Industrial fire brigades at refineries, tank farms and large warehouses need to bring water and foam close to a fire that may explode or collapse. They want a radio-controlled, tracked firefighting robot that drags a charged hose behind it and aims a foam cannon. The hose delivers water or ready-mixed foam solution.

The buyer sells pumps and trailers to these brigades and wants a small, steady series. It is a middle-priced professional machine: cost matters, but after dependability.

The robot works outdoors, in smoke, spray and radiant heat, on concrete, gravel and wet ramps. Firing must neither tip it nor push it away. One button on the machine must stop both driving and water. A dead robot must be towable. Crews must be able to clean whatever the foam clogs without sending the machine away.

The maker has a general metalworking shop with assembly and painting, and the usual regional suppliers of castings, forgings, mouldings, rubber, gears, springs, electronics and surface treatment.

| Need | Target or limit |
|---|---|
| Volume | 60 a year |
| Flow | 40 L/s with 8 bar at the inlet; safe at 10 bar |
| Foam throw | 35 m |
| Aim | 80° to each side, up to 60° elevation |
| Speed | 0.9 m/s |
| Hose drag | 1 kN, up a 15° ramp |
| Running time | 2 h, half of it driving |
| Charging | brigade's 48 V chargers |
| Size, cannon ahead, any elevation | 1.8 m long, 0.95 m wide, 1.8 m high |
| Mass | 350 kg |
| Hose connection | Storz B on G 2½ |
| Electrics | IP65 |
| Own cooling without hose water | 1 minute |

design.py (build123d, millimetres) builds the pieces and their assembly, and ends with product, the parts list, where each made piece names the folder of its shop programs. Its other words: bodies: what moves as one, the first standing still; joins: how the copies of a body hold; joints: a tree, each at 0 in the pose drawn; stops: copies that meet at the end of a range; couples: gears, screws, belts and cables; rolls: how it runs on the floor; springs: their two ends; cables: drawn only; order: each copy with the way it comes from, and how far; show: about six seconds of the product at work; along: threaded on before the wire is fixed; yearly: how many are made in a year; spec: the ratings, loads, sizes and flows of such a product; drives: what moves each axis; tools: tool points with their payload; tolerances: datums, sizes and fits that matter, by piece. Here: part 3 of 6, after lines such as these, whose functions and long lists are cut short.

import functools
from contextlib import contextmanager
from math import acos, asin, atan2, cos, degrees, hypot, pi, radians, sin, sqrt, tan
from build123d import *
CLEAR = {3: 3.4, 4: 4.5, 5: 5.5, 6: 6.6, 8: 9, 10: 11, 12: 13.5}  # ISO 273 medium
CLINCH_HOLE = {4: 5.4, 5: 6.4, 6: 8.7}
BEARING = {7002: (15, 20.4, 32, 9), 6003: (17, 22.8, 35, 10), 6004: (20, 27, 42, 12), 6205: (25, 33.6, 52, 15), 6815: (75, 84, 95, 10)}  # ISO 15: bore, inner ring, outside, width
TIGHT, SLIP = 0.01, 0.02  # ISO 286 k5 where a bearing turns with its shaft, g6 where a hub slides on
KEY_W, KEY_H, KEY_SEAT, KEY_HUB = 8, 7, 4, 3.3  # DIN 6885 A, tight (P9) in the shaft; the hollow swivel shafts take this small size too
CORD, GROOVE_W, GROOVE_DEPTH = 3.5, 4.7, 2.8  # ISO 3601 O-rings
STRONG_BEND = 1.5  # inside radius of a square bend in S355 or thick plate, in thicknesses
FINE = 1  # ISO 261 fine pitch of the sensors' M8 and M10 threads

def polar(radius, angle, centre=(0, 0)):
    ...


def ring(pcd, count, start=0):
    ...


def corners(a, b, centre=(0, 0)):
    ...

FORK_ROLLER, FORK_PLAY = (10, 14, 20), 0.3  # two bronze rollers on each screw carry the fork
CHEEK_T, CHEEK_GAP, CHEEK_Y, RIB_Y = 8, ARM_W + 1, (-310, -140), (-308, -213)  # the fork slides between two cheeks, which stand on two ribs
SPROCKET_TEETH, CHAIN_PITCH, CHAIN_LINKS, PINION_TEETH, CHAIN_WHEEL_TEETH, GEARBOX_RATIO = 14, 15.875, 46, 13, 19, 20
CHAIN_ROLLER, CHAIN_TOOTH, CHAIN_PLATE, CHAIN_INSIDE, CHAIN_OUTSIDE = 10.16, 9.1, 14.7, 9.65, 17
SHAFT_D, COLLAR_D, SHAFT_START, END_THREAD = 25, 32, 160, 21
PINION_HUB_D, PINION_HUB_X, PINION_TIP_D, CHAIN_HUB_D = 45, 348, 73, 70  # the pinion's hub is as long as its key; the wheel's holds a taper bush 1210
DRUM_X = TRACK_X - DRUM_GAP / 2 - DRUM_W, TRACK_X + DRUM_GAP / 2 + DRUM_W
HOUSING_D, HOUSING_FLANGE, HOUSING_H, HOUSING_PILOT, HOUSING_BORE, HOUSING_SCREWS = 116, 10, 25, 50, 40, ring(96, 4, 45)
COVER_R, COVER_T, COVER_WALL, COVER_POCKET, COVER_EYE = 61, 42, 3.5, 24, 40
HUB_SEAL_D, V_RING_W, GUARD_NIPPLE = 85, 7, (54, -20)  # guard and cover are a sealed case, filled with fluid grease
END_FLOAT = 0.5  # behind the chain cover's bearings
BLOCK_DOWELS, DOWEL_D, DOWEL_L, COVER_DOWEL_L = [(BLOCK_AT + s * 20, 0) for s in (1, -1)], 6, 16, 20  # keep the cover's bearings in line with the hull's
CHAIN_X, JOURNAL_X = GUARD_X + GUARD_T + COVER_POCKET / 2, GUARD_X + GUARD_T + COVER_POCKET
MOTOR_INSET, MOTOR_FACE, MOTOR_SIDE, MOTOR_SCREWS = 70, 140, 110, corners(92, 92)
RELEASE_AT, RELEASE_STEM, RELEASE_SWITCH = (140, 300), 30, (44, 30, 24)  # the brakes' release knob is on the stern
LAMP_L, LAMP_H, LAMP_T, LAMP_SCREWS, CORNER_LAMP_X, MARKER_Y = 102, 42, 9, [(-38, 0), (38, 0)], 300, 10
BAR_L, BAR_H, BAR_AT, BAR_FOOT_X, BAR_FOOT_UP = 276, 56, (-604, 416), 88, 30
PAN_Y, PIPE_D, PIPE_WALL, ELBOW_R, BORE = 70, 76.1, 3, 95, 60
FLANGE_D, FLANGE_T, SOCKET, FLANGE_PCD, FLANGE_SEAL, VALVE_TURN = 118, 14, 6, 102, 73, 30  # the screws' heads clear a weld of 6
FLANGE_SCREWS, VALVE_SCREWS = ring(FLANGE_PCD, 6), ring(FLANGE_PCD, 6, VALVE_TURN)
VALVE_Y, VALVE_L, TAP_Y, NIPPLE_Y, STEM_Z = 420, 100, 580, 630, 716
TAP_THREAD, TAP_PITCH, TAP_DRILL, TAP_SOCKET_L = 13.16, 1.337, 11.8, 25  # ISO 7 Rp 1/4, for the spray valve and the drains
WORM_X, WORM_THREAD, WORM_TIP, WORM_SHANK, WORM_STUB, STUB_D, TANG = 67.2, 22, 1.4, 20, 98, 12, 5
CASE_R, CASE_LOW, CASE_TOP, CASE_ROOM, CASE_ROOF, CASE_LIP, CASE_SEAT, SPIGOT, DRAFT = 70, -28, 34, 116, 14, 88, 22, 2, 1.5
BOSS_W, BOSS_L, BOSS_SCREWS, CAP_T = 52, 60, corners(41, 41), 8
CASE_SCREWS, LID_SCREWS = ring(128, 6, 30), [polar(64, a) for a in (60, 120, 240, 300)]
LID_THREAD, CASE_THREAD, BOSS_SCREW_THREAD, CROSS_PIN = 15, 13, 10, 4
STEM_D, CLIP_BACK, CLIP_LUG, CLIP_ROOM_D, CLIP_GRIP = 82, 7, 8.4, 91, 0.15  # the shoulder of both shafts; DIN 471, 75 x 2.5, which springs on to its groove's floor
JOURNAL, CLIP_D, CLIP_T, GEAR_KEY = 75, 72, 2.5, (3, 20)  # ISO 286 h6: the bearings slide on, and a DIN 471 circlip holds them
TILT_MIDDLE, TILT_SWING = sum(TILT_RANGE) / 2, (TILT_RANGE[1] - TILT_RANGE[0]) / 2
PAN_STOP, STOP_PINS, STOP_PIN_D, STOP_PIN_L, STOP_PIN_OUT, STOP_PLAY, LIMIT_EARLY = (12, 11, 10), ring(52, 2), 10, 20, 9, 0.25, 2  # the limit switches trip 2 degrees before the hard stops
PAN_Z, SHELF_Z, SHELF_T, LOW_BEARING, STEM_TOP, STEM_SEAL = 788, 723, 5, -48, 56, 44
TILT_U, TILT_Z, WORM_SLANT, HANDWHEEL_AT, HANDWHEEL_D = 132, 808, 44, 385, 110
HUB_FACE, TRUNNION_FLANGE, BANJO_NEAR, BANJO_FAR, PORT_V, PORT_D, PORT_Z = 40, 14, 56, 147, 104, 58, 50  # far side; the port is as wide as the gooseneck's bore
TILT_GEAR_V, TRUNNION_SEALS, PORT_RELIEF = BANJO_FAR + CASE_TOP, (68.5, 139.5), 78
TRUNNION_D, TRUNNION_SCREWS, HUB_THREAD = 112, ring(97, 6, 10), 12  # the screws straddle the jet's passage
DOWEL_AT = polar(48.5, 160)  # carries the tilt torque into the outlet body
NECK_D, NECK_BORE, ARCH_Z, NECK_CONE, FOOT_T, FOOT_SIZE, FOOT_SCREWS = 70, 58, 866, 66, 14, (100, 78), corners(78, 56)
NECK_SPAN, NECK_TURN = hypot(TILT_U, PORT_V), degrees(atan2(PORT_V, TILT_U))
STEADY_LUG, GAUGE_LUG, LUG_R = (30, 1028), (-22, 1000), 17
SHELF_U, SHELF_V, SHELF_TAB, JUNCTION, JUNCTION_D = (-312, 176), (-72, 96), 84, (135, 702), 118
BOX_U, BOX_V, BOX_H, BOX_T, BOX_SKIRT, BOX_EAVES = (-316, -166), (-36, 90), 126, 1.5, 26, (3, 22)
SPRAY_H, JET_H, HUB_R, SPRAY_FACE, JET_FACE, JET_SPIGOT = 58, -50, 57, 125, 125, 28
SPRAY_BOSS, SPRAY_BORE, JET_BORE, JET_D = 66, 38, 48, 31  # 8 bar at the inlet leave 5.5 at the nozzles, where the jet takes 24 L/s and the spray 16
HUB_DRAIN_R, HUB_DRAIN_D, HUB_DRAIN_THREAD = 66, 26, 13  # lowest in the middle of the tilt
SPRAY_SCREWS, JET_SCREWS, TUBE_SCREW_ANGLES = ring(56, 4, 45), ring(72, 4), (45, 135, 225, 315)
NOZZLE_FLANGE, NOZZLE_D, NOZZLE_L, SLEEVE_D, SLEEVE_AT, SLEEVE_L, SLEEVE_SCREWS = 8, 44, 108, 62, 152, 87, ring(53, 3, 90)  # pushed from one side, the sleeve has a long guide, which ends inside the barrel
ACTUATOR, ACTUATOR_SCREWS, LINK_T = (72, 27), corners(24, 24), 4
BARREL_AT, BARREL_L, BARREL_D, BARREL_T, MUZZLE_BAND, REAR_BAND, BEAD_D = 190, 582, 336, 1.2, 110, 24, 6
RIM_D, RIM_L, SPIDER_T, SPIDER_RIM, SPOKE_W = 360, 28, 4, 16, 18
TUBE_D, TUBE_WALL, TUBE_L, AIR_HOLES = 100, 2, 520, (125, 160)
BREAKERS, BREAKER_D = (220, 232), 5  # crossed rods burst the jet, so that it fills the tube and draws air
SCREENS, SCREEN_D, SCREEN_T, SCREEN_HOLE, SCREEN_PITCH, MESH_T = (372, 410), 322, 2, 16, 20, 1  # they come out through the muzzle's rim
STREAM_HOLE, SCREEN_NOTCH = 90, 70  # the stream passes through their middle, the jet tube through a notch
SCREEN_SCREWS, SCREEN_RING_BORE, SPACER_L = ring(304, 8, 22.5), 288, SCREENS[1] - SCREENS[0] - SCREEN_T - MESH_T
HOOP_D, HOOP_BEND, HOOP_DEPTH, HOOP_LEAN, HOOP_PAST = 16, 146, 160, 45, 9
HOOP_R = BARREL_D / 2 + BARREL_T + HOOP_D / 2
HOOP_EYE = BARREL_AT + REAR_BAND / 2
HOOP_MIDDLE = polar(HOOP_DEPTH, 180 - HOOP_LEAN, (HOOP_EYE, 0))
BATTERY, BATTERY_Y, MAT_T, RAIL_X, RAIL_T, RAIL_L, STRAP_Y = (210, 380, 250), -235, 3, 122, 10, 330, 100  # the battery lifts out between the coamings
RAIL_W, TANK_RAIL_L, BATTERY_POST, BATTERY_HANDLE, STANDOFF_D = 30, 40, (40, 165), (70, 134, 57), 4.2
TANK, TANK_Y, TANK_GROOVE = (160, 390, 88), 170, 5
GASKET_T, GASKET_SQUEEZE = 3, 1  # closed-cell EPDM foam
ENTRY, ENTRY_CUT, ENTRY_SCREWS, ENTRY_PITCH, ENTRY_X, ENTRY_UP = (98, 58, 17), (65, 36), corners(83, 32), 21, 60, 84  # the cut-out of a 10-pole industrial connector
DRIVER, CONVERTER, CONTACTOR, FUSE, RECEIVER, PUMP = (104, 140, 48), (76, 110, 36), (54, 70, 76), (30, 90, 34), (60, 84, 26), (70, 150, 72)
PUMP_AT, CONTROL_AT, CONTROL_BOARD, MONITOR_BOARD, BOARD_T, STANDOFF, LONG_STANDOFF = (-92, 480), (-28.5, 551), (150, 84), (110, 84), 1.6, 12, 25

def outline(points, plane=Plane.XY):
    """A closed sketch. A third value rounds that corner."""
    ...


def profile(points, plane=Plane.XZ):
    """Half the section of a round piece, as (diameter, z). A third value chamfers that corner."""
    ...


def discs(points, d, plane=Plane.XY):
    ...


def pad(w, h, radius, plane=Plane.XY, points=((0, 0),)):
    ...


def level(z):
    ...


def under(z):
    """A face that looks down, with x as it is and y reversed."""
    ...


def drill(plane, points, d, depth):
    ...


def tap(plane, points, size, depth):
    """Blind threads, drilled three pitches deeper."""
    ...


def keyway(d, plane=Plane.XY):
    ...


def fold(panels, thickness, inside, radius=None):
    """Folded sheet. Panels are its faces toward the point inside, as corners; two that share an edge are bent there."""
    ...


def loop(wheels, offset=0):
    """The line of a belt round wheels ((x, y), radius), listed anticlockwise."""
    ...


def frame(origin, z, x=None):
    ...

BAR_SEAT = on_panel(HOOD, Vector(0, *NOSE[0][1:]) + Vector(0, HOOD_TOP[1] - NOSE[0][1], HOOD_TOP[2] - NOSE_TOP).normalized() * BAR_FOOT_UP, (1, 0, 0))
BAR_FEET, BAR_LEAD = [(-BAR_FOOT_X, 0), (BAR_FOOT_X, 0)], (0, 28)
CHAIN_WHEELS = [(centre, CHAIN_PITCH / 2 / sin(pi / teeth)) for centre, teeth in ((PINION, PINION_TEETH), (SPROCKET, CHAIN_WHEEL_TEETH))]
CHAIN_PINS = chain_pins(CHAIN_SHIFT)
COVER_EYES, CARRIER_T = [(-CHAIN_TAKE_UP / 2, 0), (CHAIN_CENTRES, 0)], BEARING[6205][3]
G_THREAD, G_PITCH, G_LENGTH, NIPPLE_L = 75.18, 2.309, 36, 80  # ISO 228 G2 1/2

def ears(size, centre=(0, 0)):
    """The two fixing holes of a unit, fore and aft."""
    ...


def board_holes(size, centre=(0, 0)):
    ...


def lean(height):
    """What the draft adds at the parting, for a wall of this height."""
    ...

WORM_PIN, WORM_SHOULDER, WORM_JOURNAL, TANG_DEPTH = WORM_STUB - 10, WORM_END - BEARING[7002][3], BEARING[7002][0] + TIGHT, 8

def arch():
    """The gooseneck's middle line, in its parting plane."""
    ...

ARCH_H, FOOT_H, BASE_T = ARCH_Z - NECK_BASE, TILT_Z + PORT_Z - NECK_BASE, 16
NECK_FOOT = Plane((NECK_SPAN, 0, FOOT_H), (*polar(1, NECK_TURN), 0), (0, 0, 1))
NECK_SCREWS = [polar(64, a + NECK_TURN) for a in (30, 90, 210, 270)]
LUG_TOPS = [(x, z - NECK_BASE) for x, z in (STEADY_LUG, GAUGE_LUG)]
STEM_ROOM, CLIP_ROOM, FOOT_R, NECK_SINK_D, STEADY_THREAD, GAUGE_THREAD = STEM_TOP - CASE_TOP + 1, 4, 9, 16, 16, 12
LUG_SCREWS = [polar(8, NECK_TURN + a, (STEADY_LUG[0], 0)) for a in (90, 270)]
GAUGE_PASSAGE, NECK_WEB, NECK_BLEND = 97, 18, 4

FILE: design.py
def gooseneck_body():
    """The outside, parted at y = 0; z = 0 lies on the pan case."""
    revolve(profile([(0, 0), (2 * CASE_R, 0), (2 * CASE_R, BASE_T + 4), (NECK_D - 14, NECK_CONE + 4), (0, NECK_CONE + 4)]), Axis.Z)
    sweep(discs([(0, 0)], NECK_D), arch())
    extrude(outline([(LUG_TOPS[1][0], 60), (0, 60), (LUG_TOPS[0][0], 130), (LUG_TOPS[0][0], 166), (LUG_TOPS[1][0], 146)], Plane.XZ), NECK_WEB / 2, both=True)
    for (x, top), low in zip(LUG_TOPS, (125, 50)):
        revolve(profile([(0, low), (2 * LUG_R + 2, low), (2 * LUG_R, top), (0, top)], Plane((x, 0, 0), (1, 0, 0), (0, -1, 0))), Axis((x, 0, 0), (0, 0, 1)))
    extrude(pad(*FOOT_SIZE, FOOT_R, NECK_FOOT), FOOT_T)
    extrude(discs([(0, 0)], NECK_D + 4, NECK_FOOT), FOOT_T + 4)
    beside_web = lambda edge: edge.geom_type == GeomType.CIRCLE and abs(abs(edge.center().Y) - NECK_WEB / 2) < 1e-3
    fillet([edge for edge in edges() if edge.center().X < NECK_SPAN / 2 and (edge.geom_type in (GeomType.BSPLINE, GeomType.ELLIPSE) or beside_web(edge))], NECK_BLEND)


def make_gooseneck():
    seat = BEARING[6815][2]
    with BuildPart() as neck:
        gooseneck_body()
        revolve(profile([(0, -SPIGOT), (seat - 0.05, -SPIGOT), (seat - 0.05, 0), (0, 0)]), Axis.Z)
        sweep(discs([(0, 0)], NECK_BORE), arch(), mode=Mode.SUBTRACT)
        revolve(profile([(0, -SPIGOT), (CLIP_ROOM_D, -SPIGOT), (CLIP_ROOM_D, CLIP_ROOM), (JOURNAL + 2.2, CLIP_ROOM), (JOURNAL + 0.2, CLIP_ROOM + 1), (JOURNAL + 0.2, STEM_ROOM), (0, STEM_ROOM)]), Axis.Z, mode=Mode.SUBTRACT)
        drill(level(BASE_T), NECK_SCREWS, CLEAR[6], BASE_T)
        drill(under(BASE_T), [(x, -y) for x, y in NECK_SCREWS], NECK_SINK_D, 24)
        drill(NECK_FOOT.offset(FOOT_T), FOOT_SCREWS, CLEAR[8], FOOT_T)
        tap(level(LUG_TOPS[0][1]), LUG_SCREWS, 8, STEADY_THREAD)
        (x, top), d = LUG_TOPS[1], 10 - FINE
        drill(level(top), [(x, 0)], 10, GAUGE_THREAD)
        revolve(profile([(0, top), (d, top), (d, top - GAUGE_PASSAGE), (0, top - GAUGE_PASSAGE - 0.3 * d)], Plane.XZ.shift_origin((x, 0, 0))), Axis((x, 0, 0), (0, 0, 1)), mode=Mode.SUBTRACT)
    return neck.part


def slant_point(along):
    """A point (u, z) of the tilt worm's line."""
    return polar(along, 90 + WORM_SLANT, polar(WORM_X, WORM_SLANT, (TILT_U, TILT_Z)))


STEADY_AT, STEADY_T, STEADY_UP, STEADY_BUSH = polar(STEADY_LUG[0], -NECK_TURN), 6, 24, 16
STEADY_SCREWS = [polar(hypot(x, y), degrees(atan2(y, x)) - NECK_TURN) for x, y in LUG_SCREWS]
STEADY_ALONG = (STEADY_LUG[1] + STEADY_UP * sin(radians(WORM_SLANT)) - slant_point(0)[1]) / cos(radians(WORM_SLANT))
STEADY_SEAT = Plane((slant_point(STEADY_ALONG)[0], -TILT_GEAR_V, slant_point(STEADY_ALONG)[1]), (0, 1, 0), (-sin(radians(WORM_SLANT)), 0, cos(radians(WORM_SLANT))))


def make_rod_steady():
    """Drawn on the turret: an arm from the gooseneck's lug, with a tab square to the handwheel rod."""
    z, (u, v), far = STEADY_LUG[1] + STEADY_T, STEADY_AT, -TILT_GEAR_V
    knee = STEADY_SEAT.origin.X - (STEADY_SEAT.origin.Z - z) / tan(radians(WORM_SLANT))
    tip = polar(34, WORM_SLANT, (knee, z))
    edge = [(knee, far - 17, z), (knee, far + 17, z)]
    arm = [*edge, (knee - 8, far + 17, z), (knee - 8, far + 30, z), (u + 19, v - 14, z), (u + 19, v + 19, z), (u - 19, v + 19, z), (knee - 38, far + 34, z), (knee - 38, far - 17, z)]
    with BuildPart() as steady:
        fold([arm, [*edge, (tip[0], far + 17, tip[1]), (tip[0], far - 17, tip[1])]], STEADY_T, (knee - 50, far, z + 50))
        drill(level(z), STEADY_SCREWS, CLEAR[8], STEADY_T)
        drill(STEADY_SEAT, [(0, 0)], STEADY_BUSH, STEADY_T)
    return steady.part


ROD_START, ROD_END, SOCKET_D, SOCKET_L = WORM_STUB - 22, HANDWHEEL_AT + 22, 20, 46
SOCKET_PINS = [(0, WORM_PIN - ROD_START), (0, SOCKET_L - WORM_PIN + ROD_START)]


def make_rod_socket():
    with BuildPart() as socket:
        revolve(profile([(STUB_D, 0, 0.5), (SOCKET_D, 0, 1), (SOCKET_D, SOCKET_L, 1), (STUB_D, SOCKET_L, 0.5)]), Axis.Z)
        drill(Plane.YZ.offset(SOCKET_D), SOCKET_PINS, CROSS_PIN, 2 * SOCKET_D)
    return socket.part


ROD_AT = ROD_START + 24
ROD_L = ROD_END - ROD_AT
ROD_PINS = [(0, 10), (0, ROD_L - 10)]


def make_handwheel_rod():
    with BuildPart() as rod:
        extrude(discs([(0, 0)], STUB_D), ROD_L)
        drill(Plane.YZ.offset(STUB_D), ROD_PINS, CROSS_PIN, 2 * STUB_D)
    return rod.part


# Shelf and control box, drawn on the turret

BOX_MIDDLE = sum(BOX_U) / 2, sum(BOX_V) / 2
BOX_FEET = corners(BOX_U[1] - BOX_U[0] - 24, 44, BOX_MIDDLE)
BOX_FLOOR = SHELF_Z + SHELF_T
BOX_SCREWS = [(u, BOX_FLOOR + BOX_SKIRT + 9) for u in (BOX_U[0] + 18, BOX_U[1] - 18)]
BOX_GLANDS = [(BOX_MIDDLE[1] + 34 * k, BOX_FLOOR + z) for z in (100, 66) for k in (-1, 0, 1)]
JUNCTION_SCREWS = [(JUNCTION[0] + s * 24, JUNCTION[1] - 12) for s in (1, -1)]
SHELF_GLAND = -64, -64
BOX_LAMP = BOX_U[1] - 16, BOX_MIDDLE[1] - 17


def make_shelf():
    (back, front), (far, near), z = SHELF_U, SHELF_V, SHELF_Z
    deck = [(u, v, z) for u, v in ((front, near), (SHELF_TAB, near), (SHELF_TAB, near - 13), (SHELF_TAB - 6, near - 13), (SHELF_TAB - 6, near), (back, near), (back, BOX_V[0]), (-100, BOX_V[0]), (-76, far - 8), (-50, far - 8), (-42, far), (42, far),
                                   (58, -46), (58, near - 32), (front, near - 32))]
    lip = [deck[1], deck[0], (front, near, z - 52), (SHELF_TAB + 14, near, z - 52), (SHELF_TAB, near, z - 30)]
    with BuildPart() as shelf:
        fold([deck, lip], SHELF_T, (0, 0, z - 50), STRONG_BEND * SHELF_T)
        top = level(z + SHELF_T)
        drill(top, [(0, 0)], STEM_D + 8, SHELF_T)
        with BuildSketch(top):  # the pan stop's notch, half a turn
            Circle(STEM_D / 2 + PAN_STOP[1] + 1.5)
            split(bisect_by=Plane.YZ.offset(PAN_STOP[0] / 2), keep=Keep.BOTTOM)
        extrude(amount=-SHELF_T, mode=Mode.SUBTRACT)
        drill(top, LID_SCREWS, CLEAR[6], SHELF_T)
        drill(top, BOX_FEET, 5, SHELF_T)
        drill(top, [SHELF_GLAND], 16.5, SHELF_T)
        drill(Plane.XZ.offset(-near), JUNCTION_SCREWS, CLEAR[5], SHELF_T)
    return shelf.part


BOX_INSIDE = BOX_V[0] + 2 * BOX_T + 0.2, BOX_V[1] - 2 * BOX_T - 0.2
BOX_L, BOX_WALL_H = BOX_U[1] - BOX_U[0], BOX_H - BOX_T - GASKET_T + GASKET_SQUEEZE


def make_box_base():
    """Floor and ends. With its sides welded on it is a tight tub."""
    t, (far, near) = BOX_T, BOX_INSIDE
    section = [(BOX_U[0] + t, BOX_WALL_H), (BOX_U[0] + t, t), (BOX_U[1] - t, t), (BOX_U[1] - t, BOX_WALL_H)]
    with BuildPart() as base:
        fold([[(u, v, BOX_FLOOR + z) for (u, z), v in ((a, far), (a, near), (b, near), (b, far))] for a, b in zip(section, section[1:])], t, (*BOX_MIDDLE, BOX_FLOOR + 50))
        drill(level(BOX_FLOOR + t), BOX_FEET, CLEAR[5], t)
        drill(level(BOX_FLOOR + t), board_holes(MONITOR_BOARD, BOX_MIDDLE), STANDOFF_D, t)
        drill(Plane.YZ.offset(BOX_U[1]), BOX_GLANDS, 16.5, t)
    return base.part


def make_box_side():
    half = BOX_L / 2
    with BuildPart() as side:
        extrude(outline([(-half, 0, 2 * BOX_T), (half, 0, 2 * BOX_T), (half, BOX_WALL_H), (-half, BOX_WALL_H)]), BOX_T)
        drill(level(BOX_T), [(u - BOX_MIDDLE[0], z - BOX_FLOOR) for u, z in BOX_SCREWS], CLINCH_HOLE[4], BOX_T)
    return side.part


def make_box_gasket():
    length, width, land = BOX_L + 2 * BOX_EAVES[0], BOX_V[1] - BOX_V[0] - 2 * BOX_T, 8
    with BuildPart() as gasket:
        extrude(pad(length, width, 0), GASKET_T)
        extrude(pad(length - 2 * land, width - 2 * land, 3), GASKET_T, mode=Mode.SUBTRACT)
    return gasket.part


def make_box_cover():
    """Its roof runs on as a visor over the glands."""
    t, back, front = BOX_T, BOX_U[0] - BOX_EAVES[0], BOX_U[1] + BOX_EAVES[0]
    far, near, low, top = BOX_V[0] + t, BOX_V[1] - t, BOX_FLOOR + BOX_SKIRT, BOX_FLOOR + BOX_H - t
    visor = [(front, far + 5), (BOX_U[1] + BOX_EAVES[1], far + 5), (BOX_U[1] + BOX_EAVES[1], near - 5), (front, near - 5)]
    roof = [(*p, top) for p in ((back, far), (front, far), *visor, (front, near), (back, near))]
    with BuildPart() as cover:
        fold([roof, *([(back, v, top), (front, v, top), (front, v, low), (back, v, low)] for v in (far, near))], t, (*BOX_MIDDLE, BOX_FLOOR + 50))
        drill(Plane.XZ.offset(-BOX_V[0]), BOX_SCREWS, CLEAR[4], BOX_V[1] - BOX_V[0])
        drill(level(BOX_FLOOR + BOX_H), [BOX_LAMP], 8.2, t)
    return cover.part


# Outlet body, nozzles and barrel

def branch(height, knee, end):
    """The middle line of one outlet, from the hub to its face."""
    with BuildLine(Plane.XZ) as line:
        FilletPolyline((0, 0), (knee, height), (end, height), radius=45)
    return line.wire()


def tube_along(line, d, mode=Mode.ADD):
    sweep(discs([(0, 0)], d, Plane(line @ 0, (0, 1, 0), line % 0)), line, mode=mode)


SPRAY_KNEE, JET_KNEE, OUTLET_BLEND = 70, 52, 4
SPRAY_SEAT, JET_SEAT = Plane((SPRAY_FACE, 0, SPRAY_H), (0, 1, 0), (1, 0, 0)), Plane((JET_FACE, 0, JET_H), (0, 1, 0), (1, 0, 0))
HUB_SEAT = Plane((0, -HUB_FACE, 0), (sin(radians(TILT_MIDDLE)), 0, cos(radians(TILT_MIDDLE))), (0, -1, 0))
TUBE_AT, TUBE_SPIGOT_D, HUB_SEAL, HUB_PILOT, OUTLET_THREAD = JET_FACE - JET_SPIGOT, TUBE_D - 2 * TUBE_WALL - 0.4, 68, 4, 14
OUTLETS = (SPRAY_SEAT, SPRAY_BORE, SPRAY_SCREWS, 5), (JET_SEAT, JET_BORE, JET_SCREWS, 6)
TUBE_SCREW_SEATS = [Plane((JET_FACE - JET_SPIGOT / 2, *polar(TUBE_D / 2, a, (0, JET_H))), (1, 0, 0), (0, *polar(1, a))) for a in TUBE_SCREW_ANGLES]
HUB_DRAIN_WAY = Vector(-sin(radians(TILT_MIDDLE)), 0, -cos(radians(TILT_MIDDLE)))
HUB_DRAIN = Plane(HUB_DRAIN_WAY * HUB_DRAIN_R, (0, 1, 0), HUB_DRAIN_WAY)


def about_x(points, height):
    revolve(profile(points, Plane((0, 0, height), (0, 0, 1), (0, 1, 0))), Axis((0, 0, height), (1, 0, 0)))

def outlet_body(stock=0):
    """The outside, parted at y = 0."""
    revolve(outline([(0, -HUB_FACE - stock), (HUB_R - lean(HUB_FACE), -HUB_FACE - stock), (HUB_R, 0), (HUB_R - lean(HUB_FACE), HUB_FACE, 30), (0, HUB_FACE)]), Axis.Y)
    tube_along(branch(SPRAY_H, SPRAY_KNEE, SPRAY_FACE - 10), SPRAY_BORE + 14)
    tube_along(branch(JET_H, JET_KNEE, JET_FACE - 35), JET_BORE + 14)
    about_x([(0, 88), (SPRAY_BORE + 8, 88), (SPRAY_BOSS, 104), (SPRAY_BOSS, SPRAY_FACE + stock), (0, SPRAY_FACE + stock)], SPRAY_H)
    spigot = TUBE_SPIGOT_D + 2 * stock
    about_x([(0, 52), (JET_BORE, 52), (TUBE_D + 6, 82), (TUBE_D + 6, TUBE_AT + stock), (spigot, TUBE_AT + stock), (spigot, JET_FACE + stock), (0, JET_FACE + stock)], JET_H)
    fillet(edges().filter_by(GeomType.BSPLINE), OUTLET_BLEND)
    revolve(profile([(0, -16), (HUB_DRAIN_D + 14, -16), (HUB_DRAIN_D, -2), (0, 0)], Plane(HUB_DRAIN.origin, HUB_DRAIN.y_dir, HUB_DRAIN.x_dir)), Axis(HUB_DRAIN.origin, HUB_DRAIN_WAY))


def outlet_room(past=0, mode=Mode.SUBTRACT):
    """The cored waterway."""
    revolve(outline([(0, -HUB_FACE - past), (BORE / 2, -HUB_FACE - past), (BORE / 2, -28), (HUB_R - 11, -19, 10), (HUB_R - 9, HUB_FACE - 8, 24), (0, HUB_FACE - 8)]), Axis.Y, mode=mode)
    tube_along(branch(SPRAY_H, SPRAY_KNEE, SPRAY_FACE + past), SPRAY_BORE, mode)
    tube_along(branch(JET_H, JET_KNEE, JET_FACE + past), JET_BORE, mode)


def make_outlet_body():
    with BuildPart() as body:
        outlet_body()
        outlet_room()
        drill(HUB_SEAT, [(0, 0)], HUB_SEAL, HUB_PILOT)
        drill(HUB_SEAT, [(0, 0)], HUB_SEAL + 2 * GROOVE_W, GROOVE_DEPTH)
        tap(HUB_SEAT, TRUNNION_SCREWS, 6, HUB_THREAD)
        drill(HUB_SEAT, [DOWEL_AT], DOWEL_D, DOWEL_L / 2 + 2)
        for seat, bore, screws, size in OUTLETS:
            drill(seat, [(0, 0)], bore + 2 + 2 * CORD, GROOVE_DEPTH)
            tap(seat, screws, size, OUTLET_THREAD)
        for seat in TUBE_SCREW_SEATS:
            tap(seat, [(0, 0)], 6, OUTLET_THREAD)
        drill(HUB_DRAIN, [(0, 0)], TAP_DRILL, HUB_DRAIN_R / 2)
        drill(HUB_DRAIN, [(0, 0)], TAP_THREAD, HUB_DRAIN_THREAD)
    return body.part


JET_L = 90


def make_jet_nozzle():
    with BuildPart() as nozzle:
        revolve(profile([(JET_BORE, 0), (86, 0, 0.5), (86, NOZZLE_FLANGE, 0.5), (58, NOZZLE_FLANGE), (JET_D + 9, JET_L, 1), (JET_D, JET_L), (JET_D, JET_L - 25)]), Axis.Z)
        drill(level(NOZZLE_FLANGE), JET_SCREWS, CLEAR[6], NOZZLE_FLANGE)
    return nozzle.part


WEB_AT, WEB_T, WEB_HOLES, WEB_HOLE_D, NOZZLE_BORE = 70, 12, ring(26, 6), 11.5, SPRAY_BORE


def make_spray_nozzle():
    with BuildPart() as nozzle:
        revolve(profile([(0, WEB_AT), (NOZZLE_BORE, WEB_AT), (NOZZLE_BORE, 0, 1), (SPRAY_BOSS, 0, 0.5), (SPRAY_BOSS, NOZZLE_FLANGE, 0.5), (NOZZLE_D - 0.1, NOZZLE_FLANGE), (NOZZLE_D - 0.1, NOZZLE_L, 0.5),
                         (NOZZLE_BORE, NOZZLE_L, 2), (NOZZLE_BORE, WEB_AT + WEB_T), (0, WEB_AT + WEB_T)]), Axis.Z)
        web = level(WEB_AT + WEB_T)
        drill(web, [(0, 0)], 8, WEB_T)
        drill(web, WEB_HOLES, WEB_HOLE_D, WEB_T)
        drill(level(NOZZLE_FLANGE), SPRAY_SCREWS, CLEAR[5], NOZZLE_FLANGE)
    return nozzle.part


DIFFUSER_L, DIFFUSER_BORE, DIFFUSER_STEM, DIFFUSER_D, SPRAY_ANGLE, SLEEVE_THREAD = 36, 8.5, 13, 32, 18, 10


def make_diffuser():
    """Spreads the spray in a ring on the first screen, outside the stream's opening."""
    edge = DIFFUSER_L - 3
    root = edge - (DIFFUSER_D - DIFFUSER_STEM) / 2 / tan(radians(SPRAY_ANGLE))
    with BuildPart() as diffuser:
        revolve(profile([(DIFFUSER_BORE, 0), (DIFFUSER_STEM, 0), (DIFFUSER_STEM, root), (DIFFUSER_D, edge), (DIFFUSER_D, DIFFUSER_L), (DIFFUSER_BORE, DIFFUSER_L)]), Axis.Z)
    return diffuser.part


def make_spray_sleeve():
    """Drawn back it just clears the spray; run out it turns the cone into a stream."""
    with BuildPart() as sleeve:
        revolve(profile([(NOZZLE_D, 0, 1), (SLEEVE_D, 0, 0.5), (SLEEVE_D, SLEEVE_L, 2), (NOZZLE_D, SLEEVE_L, 0.5)]), Axis.Z)
        tap(under(0), [(x, -y) for x, y in SLEEVE_SCREWS], 4, SLEEVE_THREAD)
    return sleeve.part


ACTUATOR_AT = ACTUATOR[0], ACTUATOR[1] - SPRAY_H


def make_sleeve_link():
    with BuildPart() as link:
        extrude(Face(loop([((0, 0), SLEEVE_D / 2 + 2), (ACTUATOR_AT, 10)])), LINK_T)
        drill(level(LINK_T), [(0, 0)], NOZZLE_D + 0.6, LINK_T)
        drill(level(LINK_T), SLEEVE_SCREWS, CLEAR[4], LINK_T)
        drill(level(LINK_T), [ACTUATOR_AT], CLEAR[6], LINK_T)
    return link.part


BRACKET_V, BRACKET_BACK = HOOP_MIDDLE[1] - HOOP_D / 2 - LINK_T, HOOP_MIDDLE[0] - SPRAY_FACE - NOZZLE_FLANGE
HOOP_SEAT = Plane((BRACKET_V + LINK_T, 0, BRACKET_BACK), (0, 1, 0), (1, 0, 0))


def make_actuator_bracket():
    """z = 0 lies on the spray nozzle's flange."""
    edge = [(BRACKET_V, -18, 0), (BRACKET_V, 18, 0)]
    face = [*edge, *((x, y, 0) for x, y in ((50, 18), (30, 32), (-30, 32), (-30, -32), (30, -32), (50, -52), (92, -52), (92, -18)))]
    with BuildPart() as bracket:
        fold([face, [*edge, (BRACKET_V, 18, BRACKET_BACK - 16), (BRACKET_V, -18, BRACKET_BACK - 16)]], LINK_T, (0, 0, -50))
        top = level(LINK_T)
        drill(top, [(0, 0)], NOZZLE_D + 1, LINK_T)
        drill(top, SPRAY_SCREWS, CLEAR[5], LINK_T)
        drill(top, [ACTUATOR_AT], 14, LINK_T)
        drill(top, [(ACTUATOR_AT[0] + a, ACTUATOR_AT[1] + b) for a, b in ACTUATOR_SCREWS], CLEAR[4], LINK_T)
        drill(HOOP_SEAT, [(0, 0)], CLEAR[6], LINK_T)
    return bracket.part


TUBE_WALLS, AIR_HOLE_D = [Plane((*polar(TUBE_D / 2, a), 0), (0, 0, 1), (*polar(1, a), 0)) for a in TUBE_SCREW_ANGLES], 22


def make_jet_tube():
    with BuildPart() as tube:
        extrude(discs([(0, 0)], TUBE_D), TUBE_L)
        drill(level(TUBE_L), [(0, 0)], TUBE_D - 2 * TUBE_WALL, TUBE_L)
        for wall in TUBE_WALLS:
            drill(wall, [(JET_SPIGOT / 2, 0)], CLEAR[6], 6)
            drill(wall, [(z, 0) for z in AIR_HOLES], AIR_HOLE_D, 6)
        for wall, z in zip(TUBE_WALLS, 2 * BREAKERS):
            drill(wall, [(z, 0)], BREAKER_D + 0.1, 6)
    return tube.part


BREAKER_L = TUBE_D - 1


def make_jet_breaker():
    with BuildPart() as breaker:
        extrude(discs([(0, 0)], BREAKER_D), BREAKER_L)
    return breaker.part


BARREL_BORE, TUBE_CENTRE, ROLLED_SWEEP = BARREL_D - 2 * BARREL_T, (0, JET_H - SPRAY_H), 359.95
HOOP_HOLES = [Plane((0, s * HOOP_R, HOOP_EYE - BARREL_AT), (1, 0, 0), (0, s, 0)) for s in (1, -1)]


def rolled(bore, length):
    """A rolled shell, with its seam on the far side."""
    revolve(outline([(-bore / 2, 0), (-bore / 2 - BARREL_T, 0), (-bore / 2 - BARREL_T, length), (-bore / 2, length)], Plane.XZ), Axis.Z, ROLLED_SWEEP)


def make_barrel():
    with BuildPart() as barrel:
        rolled(BARREL_BORE, BARREL_L)
        for seat in HOOP_HOLES:
            drill(seat, [(0, 0)], CLEAR[6], 20)
    return barrel.part


def make_rear_band():
    with BuildPart() as band:
        rolled(BARREL_D, REAR_BAND)
        for seat in HOOP_HOLES:
            drill(seat, [(0, 0)], CLEAR[6], 20)
    return band.part


def make_muzzle_band():
    with BuildPart() as band:
        rolled(BARREL_D, MUZZLE_BAND)
    return band.part


def make_bead():
    with BuildPart() as bead:
        Torus((BARREL_D + BEAD_D) / 2, BEAD_D / 2)
    return bead.part


def make_spider():
    with BuildPart() as spider:
        with BuildSketch():
            Circle(BARREL_BORE / 2 - SPIDER_RIM)
            with Locations(TUBE_CENTRE):
                Circle(TUBE_D / 2 + 12, mode=Mode.SUBTRACT)
            add(pad(BARREL_BORE, SPOKE_W, 0, points=[(0, TUBE_CENTRE[1] + 22)]), mode=Mode.SUBTRACT)
        windows = extrude(amount=SPIDER_T, mode=Mode.PRIVATE)
        extrude(discs([(0, 0)], BARREL_BORE - 0.2), SPIDER_T)
        add(windows, mode=Mode.SUBTRACT)
        drill(level(SPIDER_T), [TUBE_CENTRE], TUBE_D + 0.3, SPIDER_T)
    return spider.part


def make_screen_ring():
    """Is welded into the barrel. It holds the jet tube's end, and takes the screens' screws."""
    with BuildPart() as holder:
        extrude(discs([(0, 0)], BARREL_BORE - 0.2), SPIDER_T)
        extrude(discs([(0, 0)], SCREEN_RING_BORE) - discs([TUBE_CENTRE], TUBE_D + 16), SPIDER_T, mode=Mode.SUBTRACT)
        drill(level(SPIDER_T), [TUBE_CENTRE], TUBE_D + 0.3, SPIDER_T)
        drill(level(SPIDER_T), SCREEN_SCREWS, 5, SPIDER_T)
    return holder.part


def screen_openings(thickness):
    """For the stream, the jet tube and the screws."""
    top = level(thickness)
    drill(top, [(0, 0)], STREAM_HOLE, thickness)
    drill(top, [TUBE_CENTRE], TUBE_D + 2, thickness)
    extrude(pad(SCREEN_NOTCH, TUBE_D, 0, points=[(0, TUBE_CENTRE[1] - TUBE_D / 2)]), thickness, mode=Mode.SUBTRACT)
    drill(top, SCREEN_SCREWS, CLEAR[5], thickness)


def make_foam_screen():
    """Backs the woven mesh against the spray."""
    grid = [((i + j % 2 / 2) * SCREEN_PITCH, j * SCREEN_PITCH * sin(pi / 3)) for i in range(-9, 10) for j in range(-9, 10)]
    land = SCREEN_HOLE / 2 + 3
    holes = [p for p in grid if STREAM_HOLE / 2 + land < hypot(*p) < SCREEN_RING_BORE / 2 - 6 and hypot(p[0], p[1] - TUBE_CENTRE[1]) > TUBE_D / 2 + 1 + land]
    with BuildPart() as screen:
        add(Solid.extrude(Face(Wire.make_circle(SCREEN_D / 2), [Pos(*p) * Wire.make_circle(SCREEN_HOLE / 2) for p in holes]), (0, 0, SCREEN_T)))
        screen_openings(SCREEN_T)
    return screen.part


RIM_NOSE = 5
RIM = [(BARREL_BORE - 8, RIM_NOSE, 1.5), (RIM_D - 0.8, RIM_NOSE, 3), (RIM_D, RIM_NOSE - RIM_L, 1), (BARREL_D + 2 * BARREL_T, RIM_NOSE - RIM_L), (BARREL_D + 2 * BARREL_T, 0), (BARREL_BORE, 0), (BARREL_BORE, -10), (BARREL_BORE - 8.4, -10)]


def make_muzzle_rim():
    """z = 0 lies on the barrel's edge."""
    with BuildPart() as rim:
        revolve(profile(RIM), Axis.Z)
    return rim.part


HOOP_DRILLS = [Plane((0, s * (HOOP_R + HOOP_D), 0), (1, 0, 0), (0, s, 0)) for s in (1, -1)] + [Plane(Vector(HOOP_DEPTH, 0, 0) + Vector(sin(radians(HOOP_LEAN)), 0, cos(radians(HOOP_LEAN))) * HOOP_D, (0, 1, 0), (sin(radians(HOOP_LEAN)), 0, cos(radians(HOOP_LEAN))))]


def make_hoop():
    """The stay of the barrel, which is also its handle; its eyes lie on the y axis."""
    with BuildPart() as hoop:
        with BuildLine() as line:
            FilletPolyline((-HOOP_PAST, -HOOP_R), (HOOP_DEPTH, -HOOP_R), (HOOP_DEPTH, HOOP_R), (-HOOP_PAST, HOOP_R), radius=HOOP_BEND)
        with BuildSketch(Plane((-HOOP_PAST, -HOOP_R, 0), z_dir=(1, 0, 0))):
            Circle(HOOP_D / 2)
        sweep(path=line.wire())
        for seat in HOOP_DRILLS:
            drill(seat, [(0, 0)], CLEAR[6], 2 * HOOP_D)
    return hoop.part



def hexagon(af, plane=Plane.XY):
    with BuildSketch(plane) as sketch:
        RegularPolygon(af / 2, 6, major_radius=False)
    return sketch.sketch


def rod(d, z0, z1, points=((0, 0),)):
    extrude(discs(points, d, level(z0)), z1 - z0)


def slab(w, h, z0, z1, radius=0, points=((0, 0),)):
    extrude(pad(w, h, radius, level(z0), points), z1 - z0)


@functools.cache
def make_cap_screw(d, length):
    head, key = {3: (5.5, 2.5), 4: (7, 3), 5: (8.5, 4), 6: (10, 5), 8: (13, 6), 10: (16, 8)}[d]
    with BuildPart() as screw:
        revolve(profile([(0, -length), (d, -length, 0.6), (d, 0), (head, 0), (head, d, d / 10), (0, d)]), Axis.Z)
        extrude(hexagon(key, level(d)), -0.55 * d, mode=Mode.SUBTRACT)
    return screw.part


@functools.cache
def make_button_screw(d, length):
    head, high, key = {4: (7.6, 2.2, 2.5), 5: (9.5, 2.75, 3), 6: (10.5, 3.3, 4), 8: (14, 4.4, 5), 10: (17.5, 5.5, 6)}[d]
    with BuildPart() as screw:
        revolve(profile([(0, -length), (d, -length, 0.6), (d, 0), (head, 0), (head, 0.15 * high), (0.85 * head, 0.55 * high), (1.2 * key, high), (0, high)]), Axis.Z)
        extrude(hexagon(key, level(high)), -0.6 * high, mode=Mode.SUBTRACT)
    return screw.part


SHOULDER_L, SHOULDER_THREAD = CHEEK_GAP + 2 * CHEEK_T, 13


def make_shoulder_screw():
    with BuildPart() as screw:
        revolve(profile([(0, -SHOULDER_L - SHOULDER_THREAD), (8, -SHOULDER_L - SHOULDER_THREAD, 0.6), (8, -SHOULDER_L), (FORK_ROLLER[0] - SLIP, -SHOULDER_L), (FORK_ROLLER[0] - SLIP, 0), (16, 0), (16, 7, 0.8), (0, 7)]), Axis.Z)
        extrude(hexagon(5, level(7)), -4.2, mode=Mode.SUBTRACT)
    return screw.part


def make_hex_bolt(d, af, high, length):
    with BuildPart() as bolt:
        extrude(hexagon(af), high)
        rod(d, -length, 0)
    return bolt.part


@functools.cache
def make_nut(d, af, high, collar=0, flange=0):
    with BuildPart() as nut:
        extrude(hexagon(af), high)
        if collar:
            rod(0.9 * af, high, high + collar)
        if flange:
            rod(flange, 0, 2)
        drill(level(high + collar), [(0, 0)], d, high + collar)
    return nut.part


@functools.cache
def make_ring(bore, d, width, rim=None):
    """Washers, bearing rings, seals and bushes; a bush has a rim (diameter, thickness) above z = 0."""
    with BuildPart() as part:
        rod(d, -width if rim else 0, 0 if rim else width)
        if rim:
            rod(rim[0], 0, rim[1])
        extrude(discs([(0, 0)], bore), width + 5, both=True, mode=Mode.SUBTRACT)
    return part.part


def make_inner_ring(size):
    bore, inner, _, width = BEARING[size]
    return make_ring(bore, inner, width)


@functools.cache
def make_outer_ring(size):
    _, inner, d, width = BEARING[size]
    with BuildPart() as outer:
        revolve(profile([(inner + 0.1, 0.3), (d - 4, 0.3), (d - 4, 0), (d, 0), (d, width), (d - 4, width), (d - 4, width - 0.3), (inner + 0.1, width - 0.3)]), Axis.Z)
    return outer.part


@functools.cache
def make_o_ring(bore):
    with BuildPart() as seal:
        Torus((bore + CORD) / 2, CORD / 2)
    return seal.part


def make_pin(d, length):
    with BuildPart() as pin:
        rod(d, 0, length)
    return pin.part


def make_stud(d, length):
    with BuildPart() as stud:
        rod(d, -length, 0)
    return stud.part


def make_key(length):
    with BuildPart() as key:
        with BuildSketch():
            SlotOverall(length, KEY_W)
        extrude(amount=KEY_H)
    return key.part


def make_circlip():
    taper, radius = 1.75, CLIP_D / 2
    with BuildPart() as clip:
        with BuildSketch():
            with Locations((-taper, 0)):
                Circle(radius + CLIP_BACK - taper)
            add(discs([(0, 0)], CLIP_D + 2 * CLIP_LUG) & pad(radius, 26, 0, points=[(radius, 0)]))
            Circle(radius - CLIP_GRIP, mode=Mode.SUBTRACT)
            add(pad(radius, 8, 0, points=[(radius, 0)]), mode=Mode.SUBTRACT)
        extrude(amount=CLIP_T)
        drill(level(CLIP_T), [(radius + 3.5, s * 8.5) for s in (1, -1)], 3, CLIP_T)
    return clip.part


def make_foam_mesh():
    with BuildPart() as mesh:
        rod(SCREEN_D - 2, 0, MESH_T)
        screen_openings(MESH_T)
    return mesh.part


def make_gland():
    with BuildPart() as gland:
        revolve(profile([(0, -8), (16, -8), (16, 5.5), (21, 5.5), (21, 19), (15, 25), (0, 25)]), Axis.Z)
        extrude(hexagon(19), 3.5)
        drill(level(25), [(0, 0)], 10, 33)
    return gland.part


def make_v_ring():
    """z = 0 is the face that its lip runs on."""
    bore = PINION_HUB_D - 0.6
    with BuildPart() as seal:
        revolve(profile([(bore, -V_RING_W), (54, -V_RING_W), (55, -3.5), (49, -3), (60, -0.6), (59, 0.2), (bore, -2.5)]), Axis.Z)
    return seal.part


def make_eye_cap():
    """z = 0 lies on the chain cover."""
    skin = COVER_T - COVER_POCKET - CARRIER_T - END_FLOAT
    with BuildPart() as cap:
        revolve(profile([(COVER_EYE + 0.3, -skin), (COVER_EYE + 0.3, 0), (COVER_EYE + 2, 0), (COVER_EYE + 2, 2), (COVER_EYE - 12, 7.5), (0, 7.5), (0, 6), (COVER_EYE - 13, 6), (COVER_EYE - 3, 1), (COVER_EYE - 3, -skin)]), Axis.Z)
    return cap.part


def make_chain_wheel():
    """z is the distance from the robot's middle."""
    # the taper bush that clamps it on its shaft is drawn in one with it
    radius = CHAIN_WHEELS[1][1]
    with BuildPart() as wheel:
        with BuildSketch(level(CHAIN_X)):
            Circle(radius + 4)
            with PolarLocations(0, CHAIN_WHEEL_TEETH):
                add(outline([(radius - CHAIN_ROLLER / 2, -4.3, 4.5), (radius + 5, -8.2), (radius + 5, 8.2), (radius - CHAIN_ROLLER / 2, 4.3, 4.5)]), mode=Mode.SUBTRACT)
        extrude(amount=CHAIN_TOOTH / 2, both=True)
        rod(CHAIN_HUB_D, DRUM_X[1], JOURNAL_X - 2)
        rod(COLLAR_D, JOURNAL_X - 2, JOURNAL_X)
        drill(level(JOURNAL_X), [(0, 0)], SHAFT_D - SLIP, 40)
        keyway(SHAFT_D, level(CHAIN_X))
    return wheel.part


def make_chain():
    with BuildPart() as chain:
        for z in (CHAIN_INSIDE / 2, -CHAIN_OUTSIDE / 2):
            extrude(Pos(0, 0, z) * Face(loop(CHAIN_WHEELS, CHAIN_PLATE / 2), [loop(CHAIN_WHEELS, -CHAIN_PLATE / 2)]), (CHAIN_OUTSIDE - CHAIN_INSIDE) / 2, dir=(0, 0, 1))
        rod(CHAIN_ROLLER, -CHAIN_OUTSIDE / 2 - 1, CHAIN_OUTSIDE / 2 + 1, [(p.position.X, p.position.Y) for p in CHAIN_PINS])
    return chain.part


GEARBOX_INPUT = Plane((-MOTOR_FACE, 0, -MOTOR_INSET), (0, 1, 0), (-1, 0, 0))
OUTPUT_D, OUTPUT_L, MOTOR_SHAFT, MOTOR_L, BRAKE_L, BRAKE_LEVER, ENCODER_L = 45, 90, 19, 160, 45, 76, 30


def make_gearbox():
    """z = 0 lies on the hull's side; the motor is toward -x."""
    with BuildPart() as box:
        slab(HOUSING_D, HOUSING_D, -12, 0, 8)
        slab(MOTOR_SIDE, MOTOR_SIDE, -MOTOR_INSET - MOTOR_SIDE / 2, -12, 10)
        extrude(discs([(0, 0)], MOTOR_SIDE - 4, GEARBOX_INPUT), MOTOR_SIDE / 2 - MOTOR_FACE)
        extrude(pad(MOTOR_SIDE, MOTOR_SIDE, 6, GEARBOX_INPUT), -18)
        drill(Plane.XY, [(0, 0)], OUTPUT_D + 0.1, OUTPUT_L + 0.1)
        drill(GEARBOX_INPUT, [(0, 0)], 34.1, MOTOR_FACE)
        drill(GEARBOX_INPUT, [(0, 0)], 95, 3)
        drill(Plane.XY, HOUSING_SCREWS, 8, 20)
        drill(GEARBOX_INPUT, MOTOR_SCREWS, 8, 18)
    return box.part


def make_gearbox_output():
    with BuildPart() as output:
        rod(OUTPUT_D, -OUTPUT_L, -1)
        drill(Plane.XY, [(0, 0)], SHAFT_D, OUTPUT_L)
        keyway(SHAFT_D)
    return output.part


def make_gearbox_input():
    with BuildPart() as sun:
        rod(34, OUTPUT_D / 2 + 1 - MOTOR_FACE, -4)
        drill(Plane.XY, [(0, 0)], MOTOR_SHAFT, 42)
    return sun.part


def make_drive_motor():
    with BuildPart() as motor:
        slab(MOTOR_SIDE, MOTOR_SIDE, 0, 12, 6)
        rod(95, -3, 0)
        half, cut = MOTOR_SIDE / 2, 34
        extrude(outline([(half, half - cut), (half - cut, half), (cut - half, half), (-half, half - cut), (-half, cut - half), (cut - half, -half), (half - cut, -half), (half, cut - half)], level(12)), MOTOR_L - 12)
        drill(level(MOTOR_L - 16), [(0, 0)], 57, MOTOR_L - 36)
        drill(level(MOTOR_L), [(0, 0)], MOTOR_SHAFT + 0.1, MOTOR_L + 3)
        drill(level(12), MOTOR_SCREWS, CLEAR[8], 12)
    return motor.part


def make_drive_rotor():
    with BuildPart() as rotor:
        rod(MOTOR_SHAFT, -40, MOTOR_L + BRAKE_L + 12)
        rod(56, 20.1, MOTOR_L - 16.1)
    return rotor.part


def make_drive_brake():
    with BuildPart() as brake:
        revolve(profile([(MOTOR_SHAFT + 0.1, MOTOR_L), (100, MOTOR_L), (100, MOTOR_L + BRAKE_L, 3), (MOTOR_SHAFT + 0.1, MOTOR_L + BRAKE_L)]), Axis.Z)
        slab(12, 36, MOTOR_L + 10, MOTOR_L + 16, 3, [(0, BRAKE_LEVER - 12)])
    return brake.part


def make_drive_encoder():
    z = MOTOR_L + BRAKE_L
    with BuildPart() as encoder:
        revolve(profile([(MOTOR_SHAFT + 1, z), (66, z), (66, z + ENCODER_L, 4), (0, z + ENCODER_L), (0, z + 13), (MOTOR_SHAFT + 1, z + 13)]), Axis.Z)
    return encoder.part


def make_elbow():
    """From the origin, heading down, round to +y."""
    with BuildPart() as elbow:
        with BuildSketch():
            Circle(PIPE_D / 2)
            Circle(PIPE_D / 2 - PIPE_WALL, mode=Mode.SUBTRACT)
        revolve(axis=Axis((0, ELBOW_R, 0), (1, 0, 0)), revolution_arc=90)
    return elbow.part


BALL_D, VALVE_SIDE = 90, Plane((0, 0, VALVE_L / 2), (0, 1, 0), (1, 0, 0))


def make_main_valve():
    with BuildPart() as valve:
        rod(FLANGE_D, 0, VALVE_L)
        extrude(pad(44, 30, 6, VALVE_SIDE), 84)
        extrude(pad(100, VALVE_L - 4, 12, VALVE_SIDE.offset(84)), 112)
        with Locations((0, 0, VALVE_L / 2)):
            Sphere(BALL_D / 2 + 0.05, mode=Mode.SUBTRACT)
        drill(level(VALVE_L), [(0, 0)], BORE, VALVE_L)
        drill(VALVE_SIDE.offset(110), [(0, 0)], 14.1, 110)
        for face in (level(VALVE_L), under(0)):
            drill(face, VALVE_SCREWS, 8, 16)
    return valve.part


def make_valve_ball():
    with BuildPart() as ball:
        with Locations((0, 0, VALVE_L / 2)):
            Sphere(BALL_D / 2)
        extrude(discs([(0, 0)], 14, VALVE_SIDE), 109)
        drill(level(VALVE_L), [(0, 0)], BORE, VALVE_L)
    return ball.part


def make_coupling():
    with BuildPart() as coupling:
        revolve(profile([(G_THREAD, 0), (92, 0, 2), (92, 40), (126, 48), (126, 68, 3), (65, 68), (65, 26), (G_THREAD, 26)]), Axis.Z)
        slab(16, 34, 68, 88, 4, [(52.5, 0), (-52.5, 0)])
    return coupling.part


def make_spray_valve():
    with BuildPart() as valve:
        rod(TAP_THREAD, -10, 0)
        slab(30, 30, 0, 44, 3)
        extrude(discs([(0, 22)], 30, Plane.XZ), 52)
        extrude(hexagon(19, Plane.XZ.shift_origin((0, 0, 26))), -24)  # the strainer's cap, which faces the hatch
        drill(level(44), [(0, 0)], 8, 54)
    return valve.part


def make_drain_valve():  # drawn shut, without its ball and spring
    with BuildPart() as valve:
        rod(TAP_THREAD, -10, 0)
        extrude(hexagon(17), 8)
        rod(14, 8, 20)
        drill(level(20), [(0, 0)], 6, 8)
    return valve.part


def make_release_switch():
    """Screws on to the release knob's stem, and is jammed against its lock nut."""
    w, h, t = RELEASE_SWITCH
    with BuildPart() as switch:
        slab(w, h, 0, t, 3)
        drill(level(t), [(0, 0)], 16, t)
    return switch.part


def make_battery():
    w, length, h = BATTERY
    with BuildPart() as battery:
        slab(w, length, 0, h, 10)
        fillet(battery.edges().group_by(Axis.Z)[-1], 3)
        rod(22, h, h + 16, [(s * BATTERY_POST[0], BATTERY_POST[1]) for s in (1, -1)])
        x, span, high = BATTERY_HANDLE
        for s in (1, -1):
            with BuildLine(Plane.YZ.offset(s * x)) as bail:
                FilletPolyline((-span / 2, h - 2), (-span / 2, h + high), (span / 2, h + high), (span / 2, h - 2), radius=18)
            sweep(discs([(s * x, -span / 2)], 14, level(h - 2)), bail.wire())
    return battery.part


def make_tank():
    # its float valve, and the dip tube inside its lower stub, are not drawn
    with BuildPart() as tank:
        slab(*TANK[:2], 0, TANK[2], 20)
        fillet(tank.edges().group_by(Axis.Z)[-1], 8)
        extrude(pad(TANK[0], 31, 0, level(TANK[2])), -TANK_GROOVE, mode=Mode.SUBTRACT)
        extrude(discs([(-50, 30), (-50, 66)], 14, Plane.XZ.offset(-TANK[1] / 2)), -14)
    return tank.part


def make_unit(size, fins=0):
    """An electrical unit with two fixing ears, and its two terminal strips on top."""
    w, length, h = size
    with BuildPart() as unit:
        slab(w, length, 0, h - 8, 3)
        slab(14, length + 24, 0, 5, 3)
        slab(w - 8, 14, h - 8, h, 1, [(0, s * (length / 2 - 10)) for s in (1, -1)])
        if fins:
            slab(2, length - 48, h - 8, h, 0, [((k - (fins - 1) / 2) * (w - 8) / fins, 0) for k in range(fins)])
        drill(level(5), ears(size), CLEAR[5], 5)
    return unit.part


def make_cable_entry():
    """It is split, so that leads go in with their plugs on."""
    # its gasket, and the grommets that grip and seal each cable, are not drawn
    w, h, t = ENTRY
    with BuildPart() as entry:
        slab(w, h, 0, t, 5)
        drill(level(t), [(i * ENTRY_PITCH, j * ENTRY_PITCH / 2) for i in (-1, 0, 1) for j in (-1, 1)], 11.5, t)
        drill(level(t), ENTRY_SCREWS, CLEAR[5], t)
    return entry.part


def make_pump():
    w, length, h = PUMP
    with BuildPart() as pump:
        slab(w - 20, length + 24, 0, 5, 3)
        extrude(discs([(0, h / 2)], 64, Plane.XZ), length / 2)
        extrude(pad(w, h - 4, 10, Plane.XZ, [(0, h / 2 + 2)]), -length / 2)
        drill(level(5), ears(PUMP), CLEAR[5], 5)
    return pump.part


def make_lamp():
    with BuildPart() as lamp:
        extrude(pad(LAMP_L, LAMP_H, 4), LAMP_T, taper=8)
        extrude(pad(66, 22, 8, level(LAMP_T)), -3, mode=Mode.SUBTRACT)
        drill(under(0), LAMP_SCREWS, 4, 7)
    return lamp.part


def make_lamp_lens():
    with BuildPart() as lens:
        slab(66, 22, LAMP_T - 3, LAMP_T - 0.5, 8)
        rod(16, LAMP_T - 0.5, LAMP_T + 1, [(-20, 0), (0, 0), (20, 0)])
    return lens.part


BAR_FACE = Plane((0, BAR_AT[0] - 28, BAR_AT[1]), (1, 0, 0), (0, -1, 0))
BAR_WINDOW, BAR_LEDS = (BAR_L - 30, BAR_H - 22), [((k - 2.5) * 40, 0) for k in range(6)]


def make_light_bar():
    """Drawn where it stands on the hood."""
    y, z = BAR_AT
    with BuildPart() as bar:
        extrude(outline([(y - 28, z - BAR_H / 2, 4), (y + 28, z - BAR_H / 2, 24), (y + 28, z + BAR_H / 2, 24), (y - 28, z + BAR_H / 2, 4)], Plane.YZ), BAR_L / 2, both=True)
        extrude(pad(*BAR_WINDOW, 4, BAR_FACE), -8, mode=Mode.SUBTRACT)
        extrude(pad(30, 28, 6, BAR_SEAT, BAR_FEET), 30)
        extrude(discs([BAR_LEAD], 16, BAR_SEAT), 30)
        extrude(discs([(x, s * 22) for x, _ in BAR_LEDS for s in (1, -1)], 5, BAR_FACE), 1.5)
        drill(Plane(BAR_SEAT.origin, (1, 0, 0), -BAR_SEAT.z_dir), BAR_FEET, 8, 14)
    return bar.part


def make_bar_reflector():
    with BuildPart() as reflector:
        extrude(pad(*BAR_WINDOW, 4, BAR_FACE.offset(-8)), 6)
        extrude(discs(BAR_LEDS, 30, BAR_FACE.offset(-2)), -4, taper=60, mode=Mode.SUBTRACT)
    return reflector.part


def make_fitting(d, behind, head, bore=0):
    """A threaded panel fitting; head is its outline in front of the panel."""
    with BuildPart() as fitting:
        revolve(profile([(bore, -behind), (d, -behind), (d, 0), *head, (bore, head[-1][1])]), Axis.Z)
    return fitting.part


PLUG_L = 48


def make_harness_plug():
    with BuildPart() as plug:
        revolve(profile([(20, 0), (27, 0, 1), (27, 18, 1), (22, 18), (22, 34), (12, PLUG_L), (0, PLUG_L), (0, 12), (20, 12)]), Axis.Z)
    return plug.part


GEARMOTOR_L, GEARMOTOR_D = 148, 48


def make_gearmotor():
    """z = 0 lies on the case."""
    with BuildPart() as motor:
        slab(BOSS_W, BOSS_W, 0, CAP_T, 5)
        d = GEARMOTOR_D
        revolve(profile([(0, -SPIGOT), (BEARING[7002][2] - 0.05, -SPIGOT), (BEARING[7002][2] - 0.05, 0), (d, 0), (d, 56), (d - 4, 56), (d - 4, 62), (d, 62), (d, 112), (d - 3, 112), (d - 3, 116), (d, 116), (d, GEARMOTOR_L, 2), (0, GEARMOTOR_L)]), Axis.Z)
        drill(under(-SPIGOT), [(0, 0)], 24, 1)
        drill(under(-SPIGOT), [(0, 0)], 12.1, 30)
        drill(level(CAP_T), BOSS_SCREWS, CLEAR[5], CAP_T)
    return motor.part


def make_gearmotor_shaft():
    with BuildPart() as shaft:
        rod(12, -SPIGOT, 27.9)
        slab(TANG - 0.04, 10, -SPIGOT - 7, -SPIGOT)
    return shaft.part


def make_handwheel():
    with BuildPart() as wheel:
        revolve(profile([(0, 22), (STUB_D, 22), (STUB_D, 0), (22, 0, 1), (24, 18), (HANDWHEEL_D - 16, 19), (HANDWHEEL_D - 16, 25), (26, 30), (0, 30)]), Axis.Z)
        with Locations((0, 0, 22)):
            Torus(HANDWHEEL_D / 2 - 8, 8)
        drill(Plane.YZ.offset(20), [(0, 12)], 4, 40)
    return wheel.part


TRANSMITTER_AXIS = Plane((-42, 0, 12), (0, 1, 0), (-sin(radians(36)), 0, -cos(radians(36))))


def make_transmitter():
    """Pressure transmitter on a swivel elbow."""
    with BuildPart() as gauge:
        rod(10, -9, 0)
        extrude(hexagon(24), 10)
        rod(22, 10, 34)
        extrude(discs([(0, 22)], 18, Plane.YZ), -46)
        extrude(discs([(0, 0)], 20, TRANSMITTER_AXIS.offset(-10)), 22)
        extrude(discs([(0, 0)], 38, TRANSMITTER_AXIS.offset(12)), 42)
    return gauge.part


def make_junction_box():
    with BuildPart() as box:
        rod(JUNCTION_D - 12, 0, 20)
        with BuildSketch(level(20)):
            RegularPolygon(JUNCTION_D / 2 + 3, 10)
            fillet(vertices(), 30)
        extrude(amount=12)
        lid_screws = ring(JUNCTION_D - 12, 2)
        rod(9, 32, 35, lid_screws)
        drill(level(35), lid_screws, 3.5, 2)
        drill(under(0), [(x - JUNCTION[0], z - JUNCTION[1]) for x, z in JUNCTION_SCREWS], 5, 10)
    return box.part


ACTUATOR_FACE, ACTUATOR_L, ACTUATOR_D = SPRAY_FACE + NOZZLE_FLANGE, 213, 54


def make_actuator():
    """z = 0 is its front face."""
    with BuildPart() as actuator:
        revolve(outline([(0, 0), (17, 0), (17, -68), (ACTUATOR_D / 2, -72), (ACTUATOR_D / 2, -ACTUATOR_L, 24), (0, -ACTUATOR_L)], Plane.XZ), Axis.Z)
        slab(36, 36, -14, 0, 4)
        drill(Plane.XY, [(0, 0)], 12.1, 60)
        drill(Plane.XY, ACTUATOR_SCREWS, 4, 10)
    return actuator.part


def make_actuator_rod():
    end = SLEEVE_AT - LINK_T - ACTUATOR_FACE
    with BuildPart() as push:
        rod(12, -60, end)
        drill(level(end), [(0, 0)], 6, 14)
    return push.part


# Where every copy lies, in the order of assembly. Screws without a lock nut are set with medium threadlocker

PLACES, BODIES, JOINS, STEPS = {}, {"hull": []}, [], [[]]
UP, DOWN, AFT, FORE = (0, 0, 1), (0, 0, -1), (0, 1, 0), (0, -1, 0)
SIDES = {1: "left", -1: "right"}


def axis_of(place, local=UP):
    return [round(v, 6) + 0 for v in (place * Pos(*local)).position - place.position]


def copy_of(name, place, body):
    PLACES.setdefault(name, []).append(place)
    BODIES.setdefault(body, []).append(copy := f"{name}-{len(PLACES[name])}")
    return copy


def step(copies, way, travel, **words):
    STEPS[-1].append({"put": copies, **(words if "path" in words or "in_place" in words else {"from": list(way), "travel": travel, **words})})

def fit(name, places, body="hull", way=None, travel=60, join=(), **words):
    """Puts copies in, each from its own +z unless a way is given. join: how, and to what."""
    copies, by_way = [], {}
    for place in places if isinstance(places, list) else [places]:
        copies.append(copy_of(name, place, body))
        by_way.setdefault(tuple(way or axis_of(place)), []).append(copies[-1])
        JOINS.extend([copies[-1], other, join[0]] for other in join[1:])
    for direction, together in by_way.items():
        step(together, direction, travel, **words)
    return copies if isinstance(places, list) else copies[0]


def fit_unit(parts, way=None, travel=60, **words):
    """The parts (name, place, body) of one bought unit."""
    copies = [copy_of(*part) for part in parts]
    step(copies, way or axis_of(parts[0][1]), travel, **words)
    return copies


def fit_bearing(size, place, inner_body, outer_body, seat, way=None, travel=60):
    inner, outer = fit_unit([(f"Bearing {size} inner ring", place, inner_body), (f"Bearing {size} outer ring", place, outer_body)], way, travel)
    if seat:
        JOINS.append([outer, seat, "press"])
    return inner


def fit_round(name, face, points, z, length, body="hull", then=()):
    """Screws round a pipe: each comes in from the side, and then along its hole."""
    for x, y in points:
        aside_by = (1 if x > 0 else -1) * 70 - x
        fit(name, face * Pos(x, y, z), body, path=[[length * v for v in axis_of(face)], [aside_by * v for v in axis_of(face, (1, 0, 0))], *then])


def fit_panel(name, place, thickness, nut, body="hull", **words):
    """A fitting through a panel, with its lock nut behind."""
    copy = fit(name, place, body, travel=50)
    fit(nut, place * FLIP * Pos(0, 0, thickness), body, travel=45, **words)
    return copy


@contextmanager
def aside(name, way=UP, travel=300, **words):
    STEPS.append([])
    yield
    steps = STEPS.pop()
    STEPS[-1].append({"group": name, "steps": steps})
    step(["@" + name], way, travel, **words)


def on(place, points, z=0):
    place = place.location if isinstance(place, Plane) else place
    return [place * Pos(x, y, z) for x, y in points]


def behind(places):
    return [place * FLIP for place in places]


def out(side, x, point, angle=0):
    """On one side of the robot, z pointing outward and x at an angle in the side view."""
    return frame((side * x, *point), (side, 0, 0), (0, *polar(1, angle)))


def upright(x):
    """For a piece drawn in the side view, as (y, z)."""
    return frame((x, 0, 0), (1, 0, 0), (0, 1, 0))
